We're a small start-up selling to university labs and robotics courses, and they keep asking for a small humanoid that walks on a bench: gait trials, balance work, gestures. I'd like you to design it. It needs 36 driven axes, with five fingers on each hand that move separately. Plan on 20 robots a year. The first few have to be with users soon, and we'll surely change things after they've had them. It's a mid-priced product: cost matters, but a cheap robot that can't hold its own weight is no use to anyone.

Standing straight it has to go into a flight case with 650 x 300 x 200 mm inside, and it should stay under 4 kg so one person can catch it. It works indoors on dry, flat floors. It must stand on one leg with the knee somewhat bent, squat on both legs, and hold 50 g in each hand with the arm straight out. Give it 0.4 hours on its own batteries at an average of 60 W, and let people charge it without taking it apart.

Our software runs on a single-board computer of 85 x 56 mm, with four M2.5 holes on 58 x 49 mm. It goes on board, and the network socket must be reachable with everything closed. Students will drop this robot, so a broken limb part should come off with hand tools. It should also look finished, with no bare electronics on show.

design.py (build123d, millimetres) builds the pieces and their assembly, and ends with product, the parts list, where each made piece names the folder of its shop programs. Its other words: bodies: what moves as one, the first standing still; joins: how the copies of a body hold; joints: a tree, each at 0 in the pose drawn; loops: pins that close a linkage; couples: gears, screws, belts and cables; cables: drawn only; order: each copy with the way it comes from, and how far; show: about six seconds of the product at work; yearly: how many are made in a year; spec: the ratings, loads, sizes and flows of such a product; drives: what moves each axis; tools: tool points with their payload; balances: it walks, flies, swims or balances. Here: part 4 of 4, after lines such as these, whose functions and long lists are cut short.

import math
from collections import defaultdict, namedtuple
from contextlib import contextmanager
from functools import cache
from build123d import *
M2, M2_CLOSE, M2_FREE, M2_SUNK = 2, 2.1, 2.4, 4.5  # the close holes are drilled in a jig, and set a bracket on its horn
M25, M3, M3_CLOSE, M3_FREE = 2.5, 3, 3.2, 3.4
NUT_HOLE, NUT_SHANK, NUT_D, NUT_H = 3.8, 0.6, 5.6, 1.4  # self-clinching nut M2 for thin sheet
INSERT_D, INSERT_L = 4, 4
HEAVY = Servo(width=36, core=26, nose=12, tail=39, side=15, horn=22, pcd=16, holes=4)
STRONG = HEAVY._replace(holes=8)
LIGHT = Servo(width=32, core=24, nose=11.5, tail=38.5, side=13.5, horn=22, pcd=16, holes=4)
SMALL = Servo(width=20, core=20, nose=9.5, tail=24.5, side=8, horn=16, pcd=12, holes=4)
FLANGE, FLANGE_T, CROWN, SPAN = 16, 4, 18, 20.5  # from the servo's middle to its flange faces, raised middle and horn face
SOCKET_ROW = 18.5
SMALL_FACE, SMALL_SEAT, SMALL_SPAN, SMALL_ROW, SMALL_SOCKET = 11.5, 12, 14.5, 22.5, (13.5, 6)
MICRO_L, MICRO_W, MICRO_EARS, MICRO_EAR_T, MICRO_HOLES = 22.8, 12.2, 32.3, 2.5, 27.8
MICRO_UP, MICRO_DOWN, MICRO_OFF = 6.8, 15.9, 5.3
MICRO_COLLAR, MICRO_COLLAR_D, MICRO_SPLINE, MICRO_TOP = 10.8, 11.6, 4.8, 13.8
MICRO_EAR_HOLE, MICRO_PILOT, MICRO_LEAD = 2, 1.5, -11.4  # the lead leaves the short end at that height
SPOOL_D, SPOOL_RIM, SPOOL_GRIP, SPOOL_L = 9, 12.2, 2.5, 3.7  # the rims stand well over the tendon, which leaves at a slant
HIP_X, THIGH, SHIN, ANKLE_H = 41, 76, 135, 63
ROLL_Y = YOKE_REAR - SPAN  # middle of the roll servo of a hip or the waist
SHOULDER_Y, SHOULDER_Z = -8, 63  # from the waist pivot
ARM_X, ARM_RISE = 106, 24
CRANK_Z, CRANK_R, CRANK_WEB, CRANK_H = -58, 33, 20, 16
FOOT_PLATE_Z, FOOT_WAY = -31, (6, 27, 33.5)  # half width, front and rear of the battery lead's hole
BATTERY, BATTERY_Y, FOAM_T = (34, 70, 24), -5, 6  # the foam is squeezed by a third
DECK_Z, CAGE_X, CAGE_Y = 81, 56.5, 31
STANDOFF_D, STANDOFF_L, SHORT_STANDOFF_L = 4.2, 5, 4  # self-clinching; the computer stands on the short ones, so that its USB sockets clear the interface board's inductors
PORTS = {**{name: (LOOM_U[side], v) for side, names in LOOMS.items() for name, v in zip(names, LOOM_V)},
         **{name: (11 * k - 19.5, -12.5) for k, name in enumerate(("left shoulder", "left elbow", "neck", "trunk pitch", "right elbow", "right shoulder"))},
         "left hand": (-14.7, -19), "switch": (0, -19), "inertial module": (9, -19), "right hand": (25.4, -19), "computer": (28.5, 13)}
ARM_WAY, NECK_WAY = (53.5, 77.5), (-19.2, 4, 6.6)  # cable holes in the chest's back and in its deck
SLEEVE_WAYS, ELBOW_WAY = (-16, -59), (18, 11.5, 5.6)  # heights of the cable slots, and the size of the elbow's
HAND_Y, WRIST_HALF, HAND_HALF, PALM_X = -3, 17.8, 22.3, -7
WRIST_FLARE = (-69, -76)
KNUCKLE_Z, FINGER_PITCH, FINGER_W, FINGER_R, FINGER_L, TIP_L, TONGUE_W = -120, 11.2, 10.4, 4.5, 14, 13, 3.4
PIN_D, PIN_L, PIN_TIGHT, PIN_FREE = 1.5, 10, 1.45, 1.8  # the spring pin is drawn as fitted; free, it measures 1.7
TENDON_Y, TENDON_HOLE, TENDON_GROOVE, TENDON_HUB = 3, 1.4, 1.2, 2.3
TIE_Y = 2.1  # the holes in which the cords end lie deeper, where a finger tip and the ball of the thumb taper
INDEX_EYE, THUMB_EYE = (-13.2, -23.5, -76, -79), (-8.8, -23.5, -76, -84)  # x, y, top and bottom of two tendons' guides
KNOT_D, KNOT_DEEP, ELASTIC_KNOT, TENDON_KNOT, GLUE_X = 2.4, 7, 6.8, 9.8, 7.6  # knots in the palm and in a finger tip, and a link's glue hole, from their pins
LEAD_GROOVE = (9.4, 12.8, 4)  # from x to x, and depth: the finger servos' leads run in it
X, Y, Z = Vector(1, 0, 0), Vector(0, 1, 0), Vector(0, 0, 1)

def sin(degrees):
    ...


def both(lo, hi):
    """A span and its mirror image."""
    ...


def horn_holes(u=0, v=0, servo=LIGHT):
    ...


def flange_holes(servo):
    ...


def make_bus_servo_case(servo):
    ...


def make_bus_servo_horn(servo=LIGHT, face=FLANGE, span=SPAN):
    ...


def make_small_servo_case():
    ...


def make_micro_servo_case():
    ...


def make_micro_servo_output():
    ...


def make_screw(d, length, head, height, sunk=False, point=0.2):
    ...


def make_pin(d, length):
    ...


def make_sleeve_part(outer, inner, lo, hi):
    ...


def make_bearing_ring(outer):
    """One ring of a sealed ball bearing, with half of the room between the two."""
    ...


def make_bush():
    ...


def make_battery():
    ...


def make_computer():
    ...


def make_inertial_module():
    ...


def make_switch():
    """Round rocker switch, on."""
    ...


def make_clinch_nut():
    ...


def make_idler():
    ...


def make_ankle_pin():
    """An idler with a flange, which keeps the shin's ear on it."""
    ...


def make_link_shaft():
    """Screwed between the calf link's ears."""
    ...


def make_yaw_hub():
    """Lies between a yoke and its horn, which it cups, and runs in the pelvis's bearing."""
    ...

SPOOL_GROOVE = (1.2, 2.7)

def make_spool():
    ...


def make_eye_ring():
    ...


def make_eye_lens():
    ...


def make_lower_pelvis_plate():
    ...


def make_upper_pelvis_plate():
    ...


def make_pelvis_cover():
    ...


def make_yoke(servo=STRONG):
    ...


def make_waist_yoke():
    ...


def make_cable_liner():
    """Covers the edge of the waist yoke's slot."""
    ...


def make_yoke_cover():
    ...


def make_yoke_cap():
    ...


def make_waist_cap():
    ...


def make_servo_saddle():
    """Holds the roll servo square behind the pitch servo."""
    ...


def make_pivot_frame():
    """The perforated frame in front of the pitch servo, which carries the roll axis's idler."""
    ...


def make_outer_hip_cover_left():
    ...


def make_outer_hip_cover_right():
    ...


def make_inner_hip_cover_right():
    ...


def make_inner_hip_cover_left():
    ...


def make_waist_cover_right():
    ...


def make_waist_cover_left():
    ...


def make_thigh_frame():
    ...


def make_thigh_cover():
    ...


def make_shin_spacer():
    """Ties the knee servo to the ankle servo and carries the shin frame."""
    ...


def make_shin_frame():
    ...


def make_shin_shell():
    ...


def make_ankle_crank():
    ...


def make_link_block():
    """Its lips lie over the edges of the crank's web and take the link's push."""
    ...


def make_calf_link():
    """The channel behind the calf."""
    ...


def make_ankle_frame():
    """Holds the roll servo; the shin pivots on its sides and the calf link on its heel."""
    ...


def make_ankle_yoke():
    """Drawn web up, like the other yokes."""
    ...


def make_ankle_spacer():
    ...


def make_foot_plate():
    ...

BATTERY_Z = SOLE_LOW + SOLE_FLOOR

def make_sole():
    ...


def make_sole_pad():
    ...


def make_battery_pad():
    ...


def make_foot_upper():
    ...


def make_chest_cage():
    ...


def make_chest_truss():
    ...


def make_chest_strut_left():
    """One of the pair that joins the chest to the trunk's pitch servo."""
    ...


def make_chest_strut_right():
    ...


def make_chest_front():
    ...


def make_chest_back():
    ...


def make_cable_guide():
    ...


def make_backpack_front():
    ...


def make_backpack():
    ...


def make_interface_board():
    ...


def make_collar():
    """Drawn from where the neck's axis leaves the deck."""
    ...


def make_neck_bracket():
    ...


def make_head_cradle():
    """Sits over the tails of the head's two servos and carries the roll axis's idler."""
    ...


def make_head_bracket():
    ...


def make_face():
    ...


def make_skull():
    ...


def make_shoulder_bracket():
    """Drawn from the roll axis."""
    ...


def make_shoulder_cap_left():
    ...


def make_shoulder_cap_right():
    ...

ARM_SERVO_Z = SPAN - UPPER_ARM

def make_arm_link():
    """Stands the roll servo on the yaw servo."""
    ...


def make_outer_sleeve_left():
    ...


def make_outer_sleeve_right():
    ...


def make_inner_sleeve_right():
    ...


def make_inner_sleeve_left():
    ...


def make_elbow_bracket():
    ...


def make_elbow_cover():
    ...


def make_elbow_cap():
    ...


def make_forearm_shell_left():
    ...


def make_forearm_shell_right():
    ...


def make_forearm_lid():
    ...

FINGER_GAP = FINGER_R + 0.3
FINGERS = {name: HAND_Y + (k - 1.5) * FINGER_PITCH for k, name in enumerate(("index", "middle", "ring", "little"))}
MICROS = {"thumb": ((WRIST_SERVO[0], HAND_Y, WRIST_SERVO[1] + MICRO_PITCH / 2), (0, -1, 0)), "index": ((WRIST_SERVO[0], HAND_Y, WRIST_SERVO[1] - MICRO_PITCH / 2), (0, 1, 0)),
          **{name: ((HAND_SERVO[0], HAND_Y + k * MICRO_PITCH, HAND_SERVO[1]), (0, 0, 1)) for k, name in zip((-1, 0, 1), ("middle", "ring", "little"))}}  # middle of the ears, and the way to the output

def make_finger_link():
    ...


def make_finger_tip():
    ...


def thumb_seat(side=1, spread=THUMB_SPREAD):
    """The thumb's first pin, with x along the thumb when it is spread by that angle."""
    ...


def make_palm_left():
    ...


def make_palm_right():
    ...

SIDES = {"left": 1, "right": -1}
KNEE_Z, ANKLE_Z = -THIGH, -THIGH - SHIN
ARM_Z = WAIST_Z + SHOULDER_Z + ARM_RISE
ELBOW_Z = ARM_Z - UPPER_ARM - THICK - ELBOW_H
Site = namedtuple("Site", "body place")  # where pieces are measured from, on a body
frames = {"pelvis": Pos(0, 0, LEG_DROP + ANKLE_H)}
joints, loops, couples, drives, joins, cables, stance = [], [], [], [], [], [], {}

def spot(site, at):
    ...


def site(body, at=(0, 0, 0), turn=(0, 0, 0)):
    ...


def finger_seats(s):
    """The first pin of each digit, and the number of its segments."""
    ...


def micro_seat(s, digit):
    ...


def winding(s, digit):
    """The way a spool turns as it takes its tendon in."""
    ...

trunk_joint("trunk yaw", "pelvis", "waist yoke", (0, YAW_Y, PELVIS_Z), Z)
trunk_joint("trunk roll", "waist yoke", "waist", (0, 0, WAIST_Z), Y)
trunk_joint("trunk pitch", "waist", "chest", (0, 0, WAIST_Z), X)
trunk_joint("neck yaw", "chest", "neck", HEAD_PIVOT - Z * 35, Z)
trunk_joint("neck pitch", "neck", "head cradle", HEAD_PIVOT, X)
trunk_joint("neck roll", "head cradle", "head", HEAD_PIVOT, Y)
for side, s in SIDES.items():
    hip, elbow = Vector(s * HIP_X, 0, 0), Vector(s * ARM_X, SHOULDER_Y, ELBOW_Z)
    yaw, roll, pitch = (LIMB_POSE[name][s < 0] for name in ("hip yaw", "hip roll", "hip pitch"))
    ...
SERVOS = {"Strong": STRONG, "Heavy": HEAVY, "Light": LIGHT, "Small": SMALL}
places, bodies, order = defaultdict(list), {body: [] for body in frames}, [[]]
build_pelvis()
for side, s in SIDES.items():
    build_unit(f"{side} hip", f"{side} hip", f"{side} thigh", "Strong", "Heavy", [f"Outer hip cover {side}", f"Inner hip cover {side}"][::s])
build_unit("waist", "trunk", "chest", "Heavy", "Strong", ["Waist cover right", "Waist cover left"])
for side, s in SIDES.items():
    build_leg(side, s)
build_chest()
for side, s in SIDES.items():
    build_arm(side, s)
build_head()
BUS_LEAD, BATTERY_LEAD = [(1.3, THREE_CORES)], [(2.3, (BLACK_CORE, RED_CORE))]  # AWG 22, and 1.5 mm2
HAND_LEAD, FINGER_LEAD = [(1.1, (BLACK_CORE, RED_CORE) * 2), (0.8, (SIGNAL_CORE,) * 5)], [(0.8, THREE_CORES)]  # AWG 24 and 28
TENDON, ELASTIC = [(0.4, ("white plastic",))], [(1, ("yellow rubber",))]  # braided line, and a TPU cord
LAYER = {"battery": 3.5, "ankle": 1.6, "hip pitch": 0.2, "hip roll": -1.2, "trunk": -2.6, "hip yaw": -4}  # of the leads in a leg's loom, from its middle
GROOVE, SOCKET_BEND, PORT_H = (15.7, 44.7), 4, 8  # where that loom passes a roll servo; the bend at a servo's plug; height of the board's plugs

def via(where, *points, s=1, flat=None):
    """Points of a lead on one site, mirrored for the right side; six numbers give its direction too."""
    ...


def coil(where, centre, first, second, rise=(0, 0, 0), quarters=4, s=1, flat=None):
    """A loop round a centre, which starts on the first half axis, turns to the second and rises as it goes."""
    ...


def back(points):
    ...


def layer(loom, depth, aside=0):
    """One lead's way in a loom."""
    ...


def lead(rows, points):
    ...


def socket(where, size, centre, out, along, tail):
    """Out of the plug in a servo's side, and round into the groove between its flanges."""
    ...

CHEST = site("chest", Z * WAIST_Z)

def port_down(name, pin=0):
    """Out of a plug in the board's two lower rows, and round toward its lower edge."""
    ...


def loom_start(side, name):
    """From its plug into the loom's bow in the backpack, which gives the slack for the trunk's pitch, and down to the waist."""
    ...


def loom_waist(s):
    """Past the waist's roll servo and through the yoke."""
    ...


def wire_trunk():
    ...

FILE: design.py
def wire_leg(side, s):
    hip_at = X * s * HIP_X
    pelvis, yoke, hip, thigh = site("pelvis"), *(site(f"{side} {body}", hip_at) for body in ("hip yoke", "hip", "thigh"))
    shin, ankle, foot = site(f"{side} shin", hip_at + Z * KNEE_Z), site(f"{side} ankle", hip_at + Z * ANKLE_Z), site(f"{side} foot", hip_at + Z * ANKLE_Z)
    inner, y = -GROOVE[0], GROOVE[1]
    # behind the pelvis the loom hangs in a bow, which gives the slack for both yaws and the hip's roll
    to_hip = (loom_waist(s) + via(pelvis, (36, 61, 54, 1, 0.4, -0.25), (47, 66, 43, 0, 0.2, -1), s=s) + via(yoke, (-5, 68.7, 33, -1, 0, 0), s=s) + via(yoke, (-18.5, 68.7, 21, 0, 0, -1), s=s, flat=-X)
              + via(hip, (-17.3, 56.7, 9.5, 0.2, -1, 0), (inner, y, -2, 0, 0, -1), s=s, flat=-X))
    under_hip = via(hip, (inner, y, -30, 0, 0, -1), (inner, 34, -40.8, 0, -1, 0), s=s, flat=-X)
    to_shin = (under_hip + via(hip, (-14, 14, -43), s=s) + coil(thigh, (0, -9, -46), (-13, 0, 0), (0, -10.5, 0), (0, 0, -11), 6, s, Z) + via(thigh, (11, 9, -58.5), s=s)
               + via(shin, (7, 14, 0, -0.1, 0, -1), (6, 13, -36, 0, 0, -1), s=s, flat=-X))

    def from_board(name, *more):
        return loom_start(side, f"{side} {name}") + layer([*to_hip, *more], LAYER[name])

    lead(BUS_LEAD, from_board("hip roll") + back(socket(hip, HEAVY, Y * ROLL_Y, -X * s, Z, -Z)))
    lead(BUS_LEAD, from_board("hip pitch", *under_hip) + via(hip, (-8, 22.5, -41.5, 0.8, -0.7, 0), (-0.5, 17, -33, 0.1, 0, 1), s=s) + back(socket(hip, HEAVY, (0, 0, 0), Y, -Z, -Z)))
    lead(BUS_LEAD, socket(hip, HEAVY, (0, 0, 0), -Y, -Z, -Z) + via(hip, (1.5, -17, -33, 0.2, 0, -1), s=s) + via(thigh, (8.5, -4, -45), s=s) + coil(thigh, (0, -7, -50), (0, 8, 0), (-8.5, 0, 0), (0, 0, -8), 5, s, Z)
         + via(shin, (-3, -17, 4), s=s) + back(socket(shin, HEAVY, (0, 0, 0), -Y, Z, -Z)))
    lead(BUS_LEAD, from_board("ankle", *to_shin) + via(shin, (4, 8, -42, -0.2, -1, 0), s=s) + back(socket(shin, HEAVY, Z * CRANK_Z, Z, Y, -Y)))
    lead(BUS_LEAD, socket(shin, HEAVY, Z * CRANK_Z, -Z, Y, -Y) + coil(shin, (-6, -7, -79), (6, 0, 0), (0, 8, 0), (0, 0, -9), 5, s)[1:] + via(ankle, (-16.5, 0, 36, 0, 0, -1), s=s)
         + back(socket(ankle, HEAVY, (0, 0, 0), -X * s, Z, Z)))
    socket_z, socket_y = BATTERY_Z + BATTERY[2] / 2, BATTERY_Y - BATTERY[1] / 2
    lead(BATTERY_LEAD, from_board("battery", *to_shin) + via(shin, (7, 15, -58, 0, 0, -1), s=s, flat=X) + coil(shin, (8, -3, -84), (0, 0, 7.5), (0, -7.5, 0), (3, 0, 0), 2, s, X)
         + via(ankle, (11, 12, 42.5, 0, 1, 0), (11, 22, 32, 0, 0, -1), (11, 22.5, 19), (9, 27, 0), s=s, flat=X) + via(foot, (0, sum(FOOT_WAY[1:]) / 2, -22, 0, 0.1, -1), s=s, flat=X)
         + via(foot, (14, 37, -43, 1, 0.1, -0.5), (28, 24, socket_z, 0, -1, 0), s=s) + via(foot, (28, socket_y - 10, socket_z, 0, -1, 0), s=s, flat=Z) + via(foot, (14, socket_y - 24, socket_z, -1, 0, 0), s=s)
         + via(foot, *[(0, socket_y + dy, socket_z, 0, 1, 0) for dy in (-10, 4.8)], flat=X))


def wire_arm(side, s):
    roll_at, elbow_at = Vector(s * ARM_X, SHOULDER_Y, ARM_Z), Vector(s * ARM_X, SHOULDER_Y, ELBOW_Z)
    shoulder, arm, yoke, forearm = site(f"{side} shoulder", roll_at), site(f"{side} upper arm", roll_at), site(f"{side} elbow yoke", elbow_at), site(f"{side} forearm", elbow_at)
    pitch_servo, yaw_servo = (s * (CAGE_X - FLANGE), SHOULDER_Y, SHOULDER_Z), Z * ARM_SERVO_Z
    under_cap = via(CHEST, (63, 35, 35), s=s) + via(shoulder, (-38, 27, -49), s=s) + coil(shoulder, (-38, 0, -27), (0, 0, -14), (0, -12, 0), (7, 0, 0), 4, s, X) + via(shoulder, (-30.5, -12, -30, 0.2, 0, 1), s=s)
    out_of_pack = via(CHEST, (38, 38.5, 44.5, 0.5, 0, -1), s=s, flat=Y)
    round_elbow = (via(arm, (-15, 38, SLEEVE_WAYS[1] - 1, 0, 1, 0), s=s, flat=Z) + via(arm, (-24, 45, -67), (-28, 32, -81), s=s) + via(yoke, (-15, 31.5, 12, 0, 0, -1), (-6, 31.5, 2, 1, 0, 0), (2, 31.5, 11, 0, 0, 1), s=s)
                   + via(yoke, (0, 24, ELBOW_WAY[0], 0, -1, 0), s=s, flat=X) + via(forearm, (-21, 8, 5), s=s) + via(forearm, (-15, 3.2, -6, 0.1, -0.1, -1), s=s, flat=Y))

    def to_the_floor(name, lane):
        x = -s * PORTS[f"{side} {name}"][0]
        return port_down(f"{side} {name}") + via(CHEST, (x + 6, 44, 51 + lane, 0.7, -1, 0), s=s) + layer(out_of_pack + under_cap, lane)

    lead(BUS_LEAD, port_down(f"{side} shoulder") + via(CHEST, (-s * PORTS[f"{side} shoulder"][0] + 2, 45, 54, 0.4, -1, -0.4), (38, 28, 47.3, 0.3, -1, 0), s=s) + back(socket(CHEST, LIGHT, pitch_servo, -Z, Y, Y)))
    lead(BUS_LEAD, socket(CHEST, LIGHT, pitch_servo, Z, Y, Y) + via(CHEST, (47, 25, 78.5), s=s) + via(CHEST, (ARM_WAY[0], 33.5, ARM_WAY[1] - 0.5, 0.3, 1, -0.2), s=s, flat=Z) + via(CHEST, (60, 45, 62), (60, 43, 42), s=s)
         + layer(under_cap, -1.7) + via(arm, (-21, -1, -SOCKET_ROW, 1, 0.1, 0), s=s) + back(socket(arm, LIGHT, (0, 0, 0), -X * s, Z, -Z)[:2]))
    lead(BUS_LEAD, to_the_floor("elbow", -0.3) + via(arm, (-21.5, -9.5, -14, 1, 0, 0), (-14.2, -9.5, -23, 0, 0, -1), (-14.2, -9.5, -44, 0, 0, -1), s=s, flat=Y)
         + via(arm, (0, -15, ARM_SERVO_Z, 1, 0, 0), (16, 0, ARM_SERVO_Z, 0, 1, 0), s=s, flat=Z) + back(socket(arm, LIGHT, yaw_servo, X * s, -Y, Y)))
    lead(BUS_LEAD, socket(arm, LIGHT, yaw_servo, -X * s, Y, Y) + layer(round_elbow, 0, 2.5 * s) + back(socket(forearm, LIGHT, (0, 0, 0), -X * s, Z, -Z)))
    wrist, stagger = Vector(-9, 0, -43), 0.6  # the plugs lie here: each finger servo has its own signal core, and they share the supply cores
    lead(HAND_LEAD, to_the_floor("hand", 1.4) + via(arm, (-21.5, -5, -13, 1, 0, 0), (-14.2, -5, -22, 0, 0, -1), (-14.2, -5, -50, 0, 0, -1), s=s, flat=Y) + via(arm, (-14.2, 7, -62.5, 0, 1, 0), s=s, flat=Z)
         + layer(round_elbow, 0, -2.5 * s) + via(forearm, (-14.2, 6, -22), (-14.2, 1.5, -36.5), (*wrist, *X), s=s, flat=Y))
    x, edge = sum(LEAD_GROOVE[:2]) / 2, HAND_Y - MICRO_L / 2
    for digit, k, plug in (("index", 0, 1), ("little", 1, 0), ("ring", 2, -1), ("middle", 3, -2), ("thumb", 3, -3)):  # they lie one on the other in the palm's groove
        (seat, count), y, lane, floor = finger_seats(s)[digit], MICROS[digit][0][1], edge - 1.1 - 0.7 * k, WRIST_FLARE[0] - 5 - 0.5 * k
        micro = Site(forearm.body, forearm.place * micro_seat(s, digit))
        down, along = (x, lane, floor + 3, 0, 0, -1), (x, lane + 3, floor, 0, 1, 0)
        groove = {"thumb": [], "middle": [(x - 0.4, lane, floor + 2, 0, 0.2, -1)], "index": [down, along, (x, 8, floor, 0, 1, 0), (x, 11.5, floor + 3.5, 0, 0, 1)]}
        way = via(forearm, (*(wrist + Y * s * stagger * plug), *X), s=s, flat=Y) + via(forearm, (4, -2, -43.3), (x, -10, -43.3 + 0.3 * k, 0, -1, 0), s=s)
        way += via(forearm, (x, lane, -48.5, 0, 0, -1), *groove.get(digit, [down, along, (x, y - 6, floor, 0, 1, 0)]), s=s, flat=X)
        notch = via(forearm, (13, y - 0.4, -77.2, 1, 0.3, -0.4), s=s) * bool(MICROS[digit][1][2])
        lead(FINGER_LEAD, way + notch + via(micro, (MICRO_L / 2 - MICRO_OFF, 0, MICRO_LEAD, -1, 0, -0.6 * len(notch))))
        parts = [Site(f"{side} {digit} {n + 1}", forearm.place * seat * Pos(n * FINGER_L, 0, 0)) for n in range(count)]
        drum = Site(f"{side} {digit} spool", micro.place * Pos(0, 0, MICRO_TOP - SPOOL_GRIP + sum(SPOOL_GROOVE) / 2))
        root, r = Site(forearm.body, forearm.place * (thumb_seat(s, 0) if digit == "thumb" else seat)), (SPOOL_D + TENDON[0][0]) / 2 + 0.2
        start = coil(drum, (0, 0, 0.3), (r, 0, 0), (0, -r * winding(s, digit), 0), (0, 0, -0.6), 4 if digit == "thumb" else 5)
        if digit in ("thumb", "index"):
            u, v, top, low = THUMB_EYE if digit == "thumb" else INDEX_EYE
            start += via(forearm, (u, v + 0.3, top + 1.5, 0, -0.4, -1), (u, v, top - 0.5, 0, 0, -1), (u, v, low, 0, 0, -1), s=s)
        if digit == "thumb":
            start += via(root, (2, -TENDON_Y - 4, 0))
        else:
            start += via(forearm, (-12, -22.5, -87), (-7.5, -20.6, -97), s=s) if digit == "index" else via(drum, (-8, -r * s, -0.8))
            start += via(root, (-13.5, -TENDON_Y, 0, 1, 0, 0), (-FINGER_GAP, -TENDON_Y, 0, 1, 0, 0))
        *links, tip = parts
        lead(TENDON, start + [p for part in links for p in via(part, (FINGER_GAP, -TENDON_Y, 0, 1, 0, 0), (TIP_L - 4, -TENDON_Y, 0, 1, 0, 0))]
             + via(tip, (FINGER_GAP, -TIE_Y, 0, 1, 0, 0), (TIP_L - 4, -TIE_Y, 0, 1, 0, 0)))
        lead(ELASTIC, via(root, (TENDON_HOLE / 2 - KNOT_DEEP if digit == "thumb" else -KNOT_DEEP - 1, TENDON_Y, 0, 1, 0, 0), (-1, TENDON_Y, 0, 1, 0, 0))
             + [p for part in links for p in via(part, (0, TENDON_Y, 0, 1, 0, 0), (FINGER_L - 1, TENDON_Y, 0, 1, 0, 0))]
             + via(tip, (0, TENDON_Y, 0, 1, 0, 0), (FINGER_GAP, TIE_Y, 0, 1, 0, 0), (ELASTIC_KNOT, TIE_Y, 0, 1, 0, 0)))


wire_trunk()
for side, s in SIDES.items():
    wire_leg(side, s)
    wire_arm(side, s)


# ======================================================================== product
def placed(name, part):
    return [place * part for place in places[name]]


def pan(d, length):
    return make_screw(d, length, {M2: 4, M25: 5}[d], {M2: 1.6, M25: 2.1}[d])


def sunk(length):
    return make_screw(M2, length, M2_SUNK, 1.24, sunk=True)


def tapping(d, length):
    return make_screw(d, length, 1.9 * d, 0.83 * d, point=0.8 * d)


if __name__ == "__main__":
    assembly = Compound(children=[
        *placed("Lower pelvis plate", make_lower_pelvis_plate()),  # Lower pelvis plate
        *placed("Upper pelvis plate", make_upper_pelvis_plate()),  # Upper pelvis plate
        *placed("Pelvis cover", make_pelvis_cover()),  # Pelvis cover
        *placed("Bearing outer ring", make_bearing_ring(True)),  # Bearing outer ring
        *placed("Bearing inner ring", make_bearing_ring(False)),  # Bearing inner ring
        *placed("Yaw hub", make_yaw_hub()),  # Yaw hub
        *placed("Yoke", make_yoke()),  # Yoke
        *placed("Waist yoke", make_waist_yoke()),  # Waist yoke
        *placed("Cable liner", make_cable_liner()),  # Cable liner
        *placed("Servo saddle", make_servo_saddle()),  # Servo saddle
        *placed("Pivot frame", make_pivot_frame()),  # Pivot frame
        *placed("Outer hip cover left", make_outer_hip_cover_left()),  # Outer hip cover left
        *placed("Outer hip cover right", make_outer_hip_cover_right()),  # Outer hip cover right
        *placed("Inner hip cover left", make_inner_hip_cover_left()),  # Inner hip cover left
        *placed("Inner hip cover right", make_inner_hip_cover_right()),  # Inner hip cover right
        *placed("Waist cover left", make_waist_cover_left()),  # Waist cover left
        *placed("Waist cover right", make_waist_cover_right()),  # Waist cover right
        *placed("Idler", make_idler()),  # Idler
        *placed("Yoke cover", make_yoke_cover()),  # Yoke cover
        *placed("Yoke cap", make_yoke_cap()),  # Yoke cap
        *placed("Waist cap", make_waist_cap()),  # Waist cap
        *placed("Shin spacer", make_shin_spacer()),  # Shin spacer
        *placed("Shin frame", make_shin_frame()),  # Shin frame
        *placed("Ankle crank", make_ankle_crank()),  # Ankle crank
        *placed("Link block", make_link_block()),  # Link block
        *placed("Bush", make_bush()),  # Bush
        *placed("Link shaft", make_link_shaft()),  # Link shaft
        *placed("Ankle pin", make_ankle_pin()),  # Ankle pin
        *placed("Thigh frame", make_thigh_frame()),  # Thigh frame
        *placed("Clinch nut", make_clinch_nut()),  # Clinch nut
        *placed("Ankle frame", make_ankle_frame()),  # Ankle frame
        *placed("Ankle yoke", make_ankle_yoke()),  # Ankle yoke
        *placed("Ankle spacer", make_ankle_spacer()),  # Ankle spacer
        *placed("Foot upper", make_foot_upper()),  # Foot upper
        *placed("Foot plate", make_foot_plate()),  # Foot plate
        *placed("Battery pad", make_battery_pad()),  # Battery pad
        *placed("Sole", make_sole()),  # Sole
        *placed("Sole pad", make_sole_pad()),  # Sole pad
        *placed("Battery", make_battery()),  # Battery
        *placed("Thigh cover", make_thigh_cover()),  # Thigh cover
        *placed("Shin shell", make_shin_shell()),  # Shin shell
        *placed("Calf link", make_calf_link()),  # Calf link
        *placed("Chest cage", make_chest_cage()),  # Chest cage
        *placed("Chest strut left", make_chest_strut_left()),  # Chest strut left
        *placed("Chest strut right", make_chest_strut_right()),  # Chest strut right
        *placed("Chest truss", make_chest_truss()),  # Chest truss
        *placed("Inertial module", make_inertial_module()),  # Inertial module
        *placed("Collar", make_collar()),  # Collar
        *placed("Chest front", make_chest_front()),  # Chest front
        *placed("Chest back", make_chest_back()),  # Chest back
        *placed("Switch", make_switch()),  # Switch
        *placed("Cable guide", make_cable_guide()),  # Cable guide
        *placed("Backpack front", make_backpack_front()),  # Backpack front
        *placed("Backpack", make_backpack()),  # Backpack
        *placed("Computer", make_computer()),  # Computer
        *placed("Standoff", make_sleeve_part(STANDOFF_D, M25, 0, STANDOFF_L)),  # Standoff
        *placed("Short standoff", make_sleeve_part(STANDOFF_D, M25, 0, SHORT_STANDOFF_L)),  # Short standoff
        *placed("Interface board", make_interface_board()),  # Interface board
        *placed("Shoulder bracket", make_shoulder_bracket()),  # Shoulder bracket
        *placed("Arm link", make_arm_link()),  # Arm link
        *placed("Outer sleeve left", make_outer_sleeve_left()),  # Outer sleeve left
        *placed("Inner sleeve left", make_inner_sleeve_left()),  # Inner sleeve left
        *placed("Elbow bracket", make_elbow_bracket()),  # Elbow bracket
        *placed("Palm left", make_palm_left()),  # Palm left
        *placed("Micro servo output", make_micro_servo_output()),  # Micro servo output
        *placed("Spool", make_spool()),  # Spool
        *placed("Finger link", make_finger_link()),  # Finger link
        *placed("Finger tip", make_finger_tip()),  # Finger tip
        *placed("Forearm shell left", make_forearm_shell_left()),  # Forearm shell left
        *placed("Forearm lid", make_forearm_lid()),  # Forearm lid
        *placed("Elbow cover", make_elbow_cover()),  # Elbow cover
        *placed("Elbow cap", make_elbow_cap()),  # Elbow cap
        *placed("Shoulder cap left", make_shoulder_cap_left()),  # Shoulder cap left
        *placed("Outer sleeve right", make_outer_sleeve_right()),  # Outer sleeve right
        *placed("Inner sleeve right", make_inner_sleeve_right()),  # Inner sleeve right
        *placed("Palm right", make_palm_right()),  # Palm right
        *placed("Forearm shell right", make_forearm_shell_right()),  # Forearm shell right
        *placed("Shoulder cap right", make_shoulder_cap_right()),  # Shoulder cap right
        *placed("Neck bracket", make_neck_bracket()),  # Neck bracket
        *placed("Head cradle", make_head_cradle()),  # Head cradle
        *placed("Head bracket", make_head_bracket()),  # Head bracket
        *placed("Face", make_face()),  # Face
        *placed("Eye ring", make_eye_ring()),  # Eye ring
        *placed("Eye lens", make_eye_lens()),  # Eye lens
        *placed("Skull", make_skull()),  # Skull
        *placed("Light servo", make_bus_servo_case(LIGHT)),  # Light servo
        *placed("Light servo horn", make_bus_servo_horn()),  # Light servo horn
        *placed("Heavy servo", make_bus_servo_case(HEAVY)),  # Heavy servo
        *placed("Heavy servo horn", make_bus_servo_horn(HEAVY)),  # Heavy servo horn
        *placed("Strong servo", make_bus_servo_case(STRONG)),  # Strong servo
        *placed("Strong servo horn", make_bus_servo_horn(STRONG)),  # Strong servo horn
        *placed("Insert", make_sleeve_part(INSERT_D, M3, -INSERT_L, 0)),  # Insert
        *placed("Button screw M3x6", make_screw(M3, 6, 5.7, 1.65)),  # Button screw M3x6
        *placed("Micro servo", make_micro_servo_case()),  # Micro servo
        *placed("Finger pin", make_pin(PIN_D, PIN_L)),  # Finger pin
        *placed("Small servo", make_small_servo_case()),  # Small servo
        *placed("Small servo horn", make_bus_servo_horn(SMALL, SMALL_FACE, SMALL_SPAN)),  # Small servo horn
        *placed("Pan screw M2x5", pan(M2, 5)),  # Pan screw M2x5
        *placed("Tapping screw 2.2x9.5", tapping(2.2, 9.5)),  # Tapping screw 2.2x9.5
        *placed("Countersunk screw M2x8", sunk(8)),  # Countersunk screw M2x8
        *placed("Countersunk screw M2x6", sunk(6)),  # Countersunk screw M2x6
        *placed("Pan screw M2x10", pan(M2, 10)),  # Pan screw M2x10
        *placed("Pan screw M2x16", pan(M2, 16)),  # Pan screw M2x16
        *placed("Pan screw M2x8", pan(M2, 8)),  # Pan screw M2x8
        *placed("Countersunk screw M2x5", sunk(5)),  # Countersunk screw M2x5
        *placed("Pan screw M2.5x6", pan(M25, 6)),  # Pan screw M2.5x6
        *placed("Pan screw M2.5x5", pan(M25, 5)),  # Pan screw M2.5x5
        *placed("Pan screw M2x4", pan(M2, 4)),  # Pan screw M2x4
        *placed("Countersunk screw M2x10", sunk(10)),  # Countersunk screw M2x10
        *placed("Tapping screw 1.9x8", tapping(1.9, 8)),  # Tapping screw 1.9x8
    ])


def made(material, finish, *names):
    return {name: {"folder": name.lower().replace(" ", "_"), "material": material, "finish": finish} for name in names}


def tapped(d, pitch, spans, centres):
    return [{"male": False, "d": d, "pitch": pitch, "from": [u, v, a], "to": [u, v, b]} for u, v in centres for a, b in spans]


def bus_servo(kind, name, grams):
    size = SERVOS[kind]
    if size is SMALL:
        case = tapped(M2, 0.4, both(SMALL_FACE - 5, SMALL_FACE), [(SMALL_ROW, k * SMALL.side) for k in (1, -1)]) + tapped(M3, 0.5, [(-SMALL_SEAT, 6 - SMALL_SEAT)], [(0, 0)])
        horn = tapped(M2, 0.4, [(SMALL_SPAN, SMALL_FACE + 0.2)], horn_holes(servo=size))
    else:
        case = tapped(M2, 0.4, both(FLANGE - FLANGE_T, FLANGE), flange_holes(size)) + tapped(M3, 0.5, [(-CROWN, 6 - CROWN)], [(0, 0)])
        horn = tapped(M2, 0.4, [(SPAN, FLANGE + 0.2)], horn_holes(servo=size))
    finish, horn_grams = ("aluminium", 4) if size is STRONG else ("black plastic", 2)
    return {f"{kind} servo": {"bought": name, "finish": "black plastic", "grams": grams - horn_grams, "threads": case},
            f"{kind} servo horn": {"bought": name, "finish": finish, "grams": horn_grams, "threads": horn}}


def move(seconds, **angles):
    held.update({name.replace("_", " "): angle for name, angle in angles.items()})
    return {"move": {drive["joint"]: round(held[drive["joint"]] - stance[drive["joint"]], 1) for drive in drives}, "seconds": seconds}


def legs(shift, lift=(0, 0, 0)):
    angles = {}
    for side, s in SIDES.items():
        hip = X * s * HIP_X
        ankle = Vector(spot(site(f"{side} ankle"), hip + Z * ANKLE_Z)) - Vector(shift) + Vector(lift) * (s < 0)
        x, y, z = Plane(frames[f"{side} hip yoke"]).to_local_coords(ankle) - hip
        reach, roll = math.hypot(x, y, z), math.degrees(math.atan2(s * x, -z))
        knee = math.degrees(math.acos((reach ** 2 - THIGH ** 2 - SHIN ** 2) / (2 * THIGH * SHIN)))
        pitch = math.degrees(math.asin(-y / reach) + math.asin(SHIN * sin(knee) / reach))
        angles.update({f"{side}_{joint}": angle for joint, angle in dict(hip_roll=roll, hip_pitch=pitch, knee=knee, ankle_pitch=knee - pitch, ankle_roll=roll).items()})
    return angles


def grip(angle):
    return {f"{side}_{digit}": angle for side in SIDES for digit in (*FINGERS, "thumb")}


held = dict(stance)
DUCK, OVER_LEFT_FOOT, ON_ONE_LEG = (0, 10, -20), (42, 20, -16), (42, 25, -10)
KNEE_UP, HOVER = (22, 55, 33), (0, 0, 10)
PACK_VOLTS, SERVO_VOLTS, HAND_AMPS, COMPUTER_AMPS = 11.1, 12, 3.5, 2
STALL = {"Strong": 2.8, "Heavy": 1.4, "Light": 1.5, "Small": 0.8}  # A at 12 V
CHAINS = {**{f"{side} {name}": kinds for side in SIDES for name, kinds in (("hip roll", ["Strong"]), ("hip pitch", ["Heavy"] * 2), ("ankle", ["Heavy"] * 2), ("shoulder", ["Light"] * 2), ("elbow", ["Light"] * 2))},
          "trunk yaw": ["Light"] * 2, "trunk roll": ["Heavy", "Light"], "trunk pitch": ["Strong"], "neck": ["Light", "Small", "Small"]}
CHAIN_AMPS = {name: sum(STALL[kind] for kind in kinds) for name, kinds in CHAINS.items()}
RED, YELLOW, BLACK = "#b3222a paint", "#c9c421 paint", "black paint"
SHEET, GREY, DARK = "aluminium 5052-H32", "#8d9094 paint", "#45484c paint"
MICRO, BEARING = "hobby servo micro 9 g, plastic gears, 270 degrees, 0.15 N m, 5 V 0.7 A", "thin section ball bearing 6705-2RS, 25 x 32 x 4"

product = {
    "name": "Small humanoid biped robot",
    "yearly": 20,

    "pieces": {
        **made("PA12", RED, "Pelvis cover", "Shin shell", "Foot upper", "Chest front", "Chest back", "Face", "Skull", "Shoulder cap left", "Shoulder cap right",
               "Elbow cover", "Elbow cap", "Forearm shell left", "Forearm shell right", "Forearm lid", "Palm left", "Palm right"),
        **made("PA12", YELLOW, "Yoke cover", "Yoke cap", "Waist cap", "Servo saddle", "Pivot frame", "Outer hip cover left", "Outer hip cover right", "Inner hip cover left", "Inner hip cover right",
               "Waist cover left", "Waist cover right", "Thigh cover", "Shin spacer", "Link block",
               "Ankle frame", "Sole", "Collar", "Head cradle", "Arm link", "Outer sleeve left", "Outer sleeve right",
               "Inner sleeve left", "Inner sleeve right", "Finger link", "Finger tip"),
        **made("PA12", BLACK, "Ankle spacer", "Cable liner"),
        **made(SHEET, "aluminium", "Yoke", "Waist yoke", "Thigh frame", "Shin frame", "Ankle crank", "Foot plate",
               "Chest cage", "Chest truss", "Chest strut left", "Chest strut right", "Neck bracket", "Head bracket", "Elbow bracket"),
        **made(SHEET, GREY, "Calf link", "Ankle yoke"),
        **made(SHEET, DARK, "Backpack", "Backpack front", "Cable guide", "Shoulder bracket"),
        **made("acetal (POM)", "black plastic", "Idler", "Ankle pin", "Spool"),
        **made("aluminium 6061-T6", "aluminium", "Lower pelvis plate", "Upper pelvis plate", "Yaw hub", "Link shaft", "Eye ring"),
        **made("acrylic", "black plastic", "Eye lens"),
        **made("rubber", "black rubber", "Sole pad"),
        **made("foam", "black rubber", "Battery pad"),
        **made("FR4", "green plastic", "Interface board"),
        **bus_servo("Strong", "bus servo 12 V, steel gears 350:1, magnetic encoder, 5 N m, 2.8 A", 90),
        **bus_servo("Heavy", "bus servo 12 V, metal gears 190:1, magnetic encoder, 2.5 N m, 1.4 A", 72),
        **bus_servo("Light", "bus servo 12 V, plastic gears 250:1, potentiometer, 1.5 N m, 1.5 A", 55),
        **bus_servo("Small", "small bus servo 12 V, magnetic encoder, 0.9 N m, 0.8 A", 23),
        "Micro servo": {"bought": MICRO, "finish": "#3a3c40 plastic", "grams": 8.3},
        "Micro servo output": {"bought": MICRO, "finish": "white plastic", "grams": 0.7, "threads": tapped(M2, 0.4, [(MICRO_TOP, MICRO_TOP - 4.5)], [(0, 0)])},
        "Battery": {"bought": "lithium-polymer battery pack 3S 11.1 V 1300 mAh 25C with protection and balancing circuit, thermistor, 15 A slow fuse and XT30 socket", "finish": "blue plastic", "grams": 110},
        "Computer": {"bought": "single-board computer 85 x 56, 5 V 2 A, on-board flash, Ethernet, HDMI, 40-pin header", "finish": "green plastic", "grams": 42},
        "Inertial module": {"bought": "inertial sensor module, 6 axes, I2C, 3.3 V, on spacers", "finish": "blue plastic", "grams": 2},
        "Switch": {"bought": "round rocker switch, hole 23, on-off, 16 A 250 V", "finish": "black plastic", "grams": 8.5},
        **{f"Bearing {ring} ring": {"bought": BEARING, "finish": "steel", "material": "bearing steel 100Cr6", "grams": grams} for ring, grams in (("inner", 3), ("outer", 4))},
        "Bush": {"bought": "flanged plain bush 6 x 8 x 4, flange 12, plastic", "finish": "black plastic", "material": "filled pa6 with solid lubricant", "grams": 0.22},
        "Clinch nut": {"bought": "self-clinching nut M2 for thin sheet, hole 3.8", "finish": "steel", "material": "stainless steel 304", "grams": 0.27, "threads": tapped(M2, 0.4, [(-NUT_SHANK, NUT_H)], [(0, 0)])},
        "Standoff": {"bought": "STANDOFF M2.5x5"},
        "Short standoff": {"bought": "STANDOFF M2.5x4"},
        "Insert": {"bought": "INSERT M3x4"},
        "Finger pin": {"bought": "coiled spring pin ISO 8750 1.5 x 10", "finish": "steel", "material": "stainless steel 304", "grams": 0.1},
        **{name: {"bought": {"Pan": "ISO7045", "Button": "ISO7380", "Countersunk": "ISO10642", "Tapping": "TAPPING"}[name.split()[0]] + " " + name.split()[2]} for name in places if " screw " in name},
    },
    "bodies": bodies,
    "joins": joins,
    "joints": joints,
    "loops": loops,
    "couples": couples,
    "drives": drives,
    "tools": [{"on": f"Palm {side}-1", "at": spot(site(f"{side} forearm", (s * ARM_X, SHOULDER_Y, ELBOW_Z)), (-s * 15, HAND_Y, KNUCKLE_Z + 8)), "payload_kg": 0.05} for side, s in SIDES.items()],
    "balances": True,
    # Supply: two 11.1 V 1300 mAh packs in the soles, each with its own protection and a 15 A slow fuse, which guards its 1.5 mm2 lead and XT30 plugs from the source.
    # An ideal diode takes each to the rail, so neither charges the other. They are unplugged, and charged in place, through the openings under the toes, from a 3S charger that is not drawn.
    # Servo rail, 11.1 V, 30 A for good and 42 A with everything stalled, which the servos' overload cut ends in 2 s. The rocker cuts it through a MOSFET, and carries only the gate's current.
    #   each leg: hip roll | hip pitch, knee | ankle pitch, ankle roll; each arm: shoulder pitch, roll | arm yaw, elbow;
    #   trunk yaw, right hip yaw | trunk roll, left hip yaw | trunk pitch | neck yaw, pitch, roll.
    # Finger rails, 5 V 3.5 A for each hand, from the servo rail, each behind a resettable fuse: two AWG 24 cores a pole, and five pulses from the PCA9685.
    # The hand's lead ends in five 1.25 mm plugs in the wrist, one for each finger servo.
    # Computer rail, 5 V 2 A, through a twelve-way flat lead. It comes on with the rocker. The computer reads the rocker and the pack's voltage, and shuts down;
    # a timer cuts its rail half a minute after the rocker, whatever it does. A 3.3 V regulator feeds the bus buffer, the PCA9685, the voltmeter and the inertial module (I2C lead).
    # The leads end in keyed plugs, and in receptacles on the rocker. The servos have no brakes.
    "cables": cables,
    "order": order[0],
    "show": [
        move(0.6, trunk_yaw=-45, left_shoulder_pitch=88, left_shoulder_roll=8, left_arm_yaw=70, left_elbow=8, neck_yaw=35),  # jab
        move(0.8, trunk_yaw=25, trunk_roll=-6, left_shoulder_pitch=55, left_arm_yaw=80, left_elbow=95, right_shoulder_pitch=92, right_shoulder_roll=8, right_arm_yaw=65, right_elbow=6, neck_yaw=-25),
        move(0.9, trunk_yaw=0, trunk_roll=0, trunk_pitch=18, neck_yaw=0, neck_pitch=-18, right_shoulder_pitch=60, right_arm_yaw=88, right_elbow=90, **legs(DUCK)),
        move(1.1, trunk_pitch=-10, trunk_roll=10, neck_pitch=5, neck_roll=-10, left_shoulder_pitch=-20, left_shoulder_roll=70, left_elbow=25, right_shoulder_pitch=-20, right_shoulder_roll=45, right_elbow=40,
             **legs(OVER_LEFT_FOOT), **grip(0)),
        move(0.8, **legs(ON_ONE_LEG, KNEE_UP)),
        move(0.7, **legs(OVER_LEFT_FOOT, HOVER)),
        move(0.3, **legs(OVER_LEFT_FOOT)),
        move(1.2, **stance),
    ],
    "spec": {"grams": 3300, "volts": PACK_VOLTS, "watts": 60, "run_hours": 0.4},
}
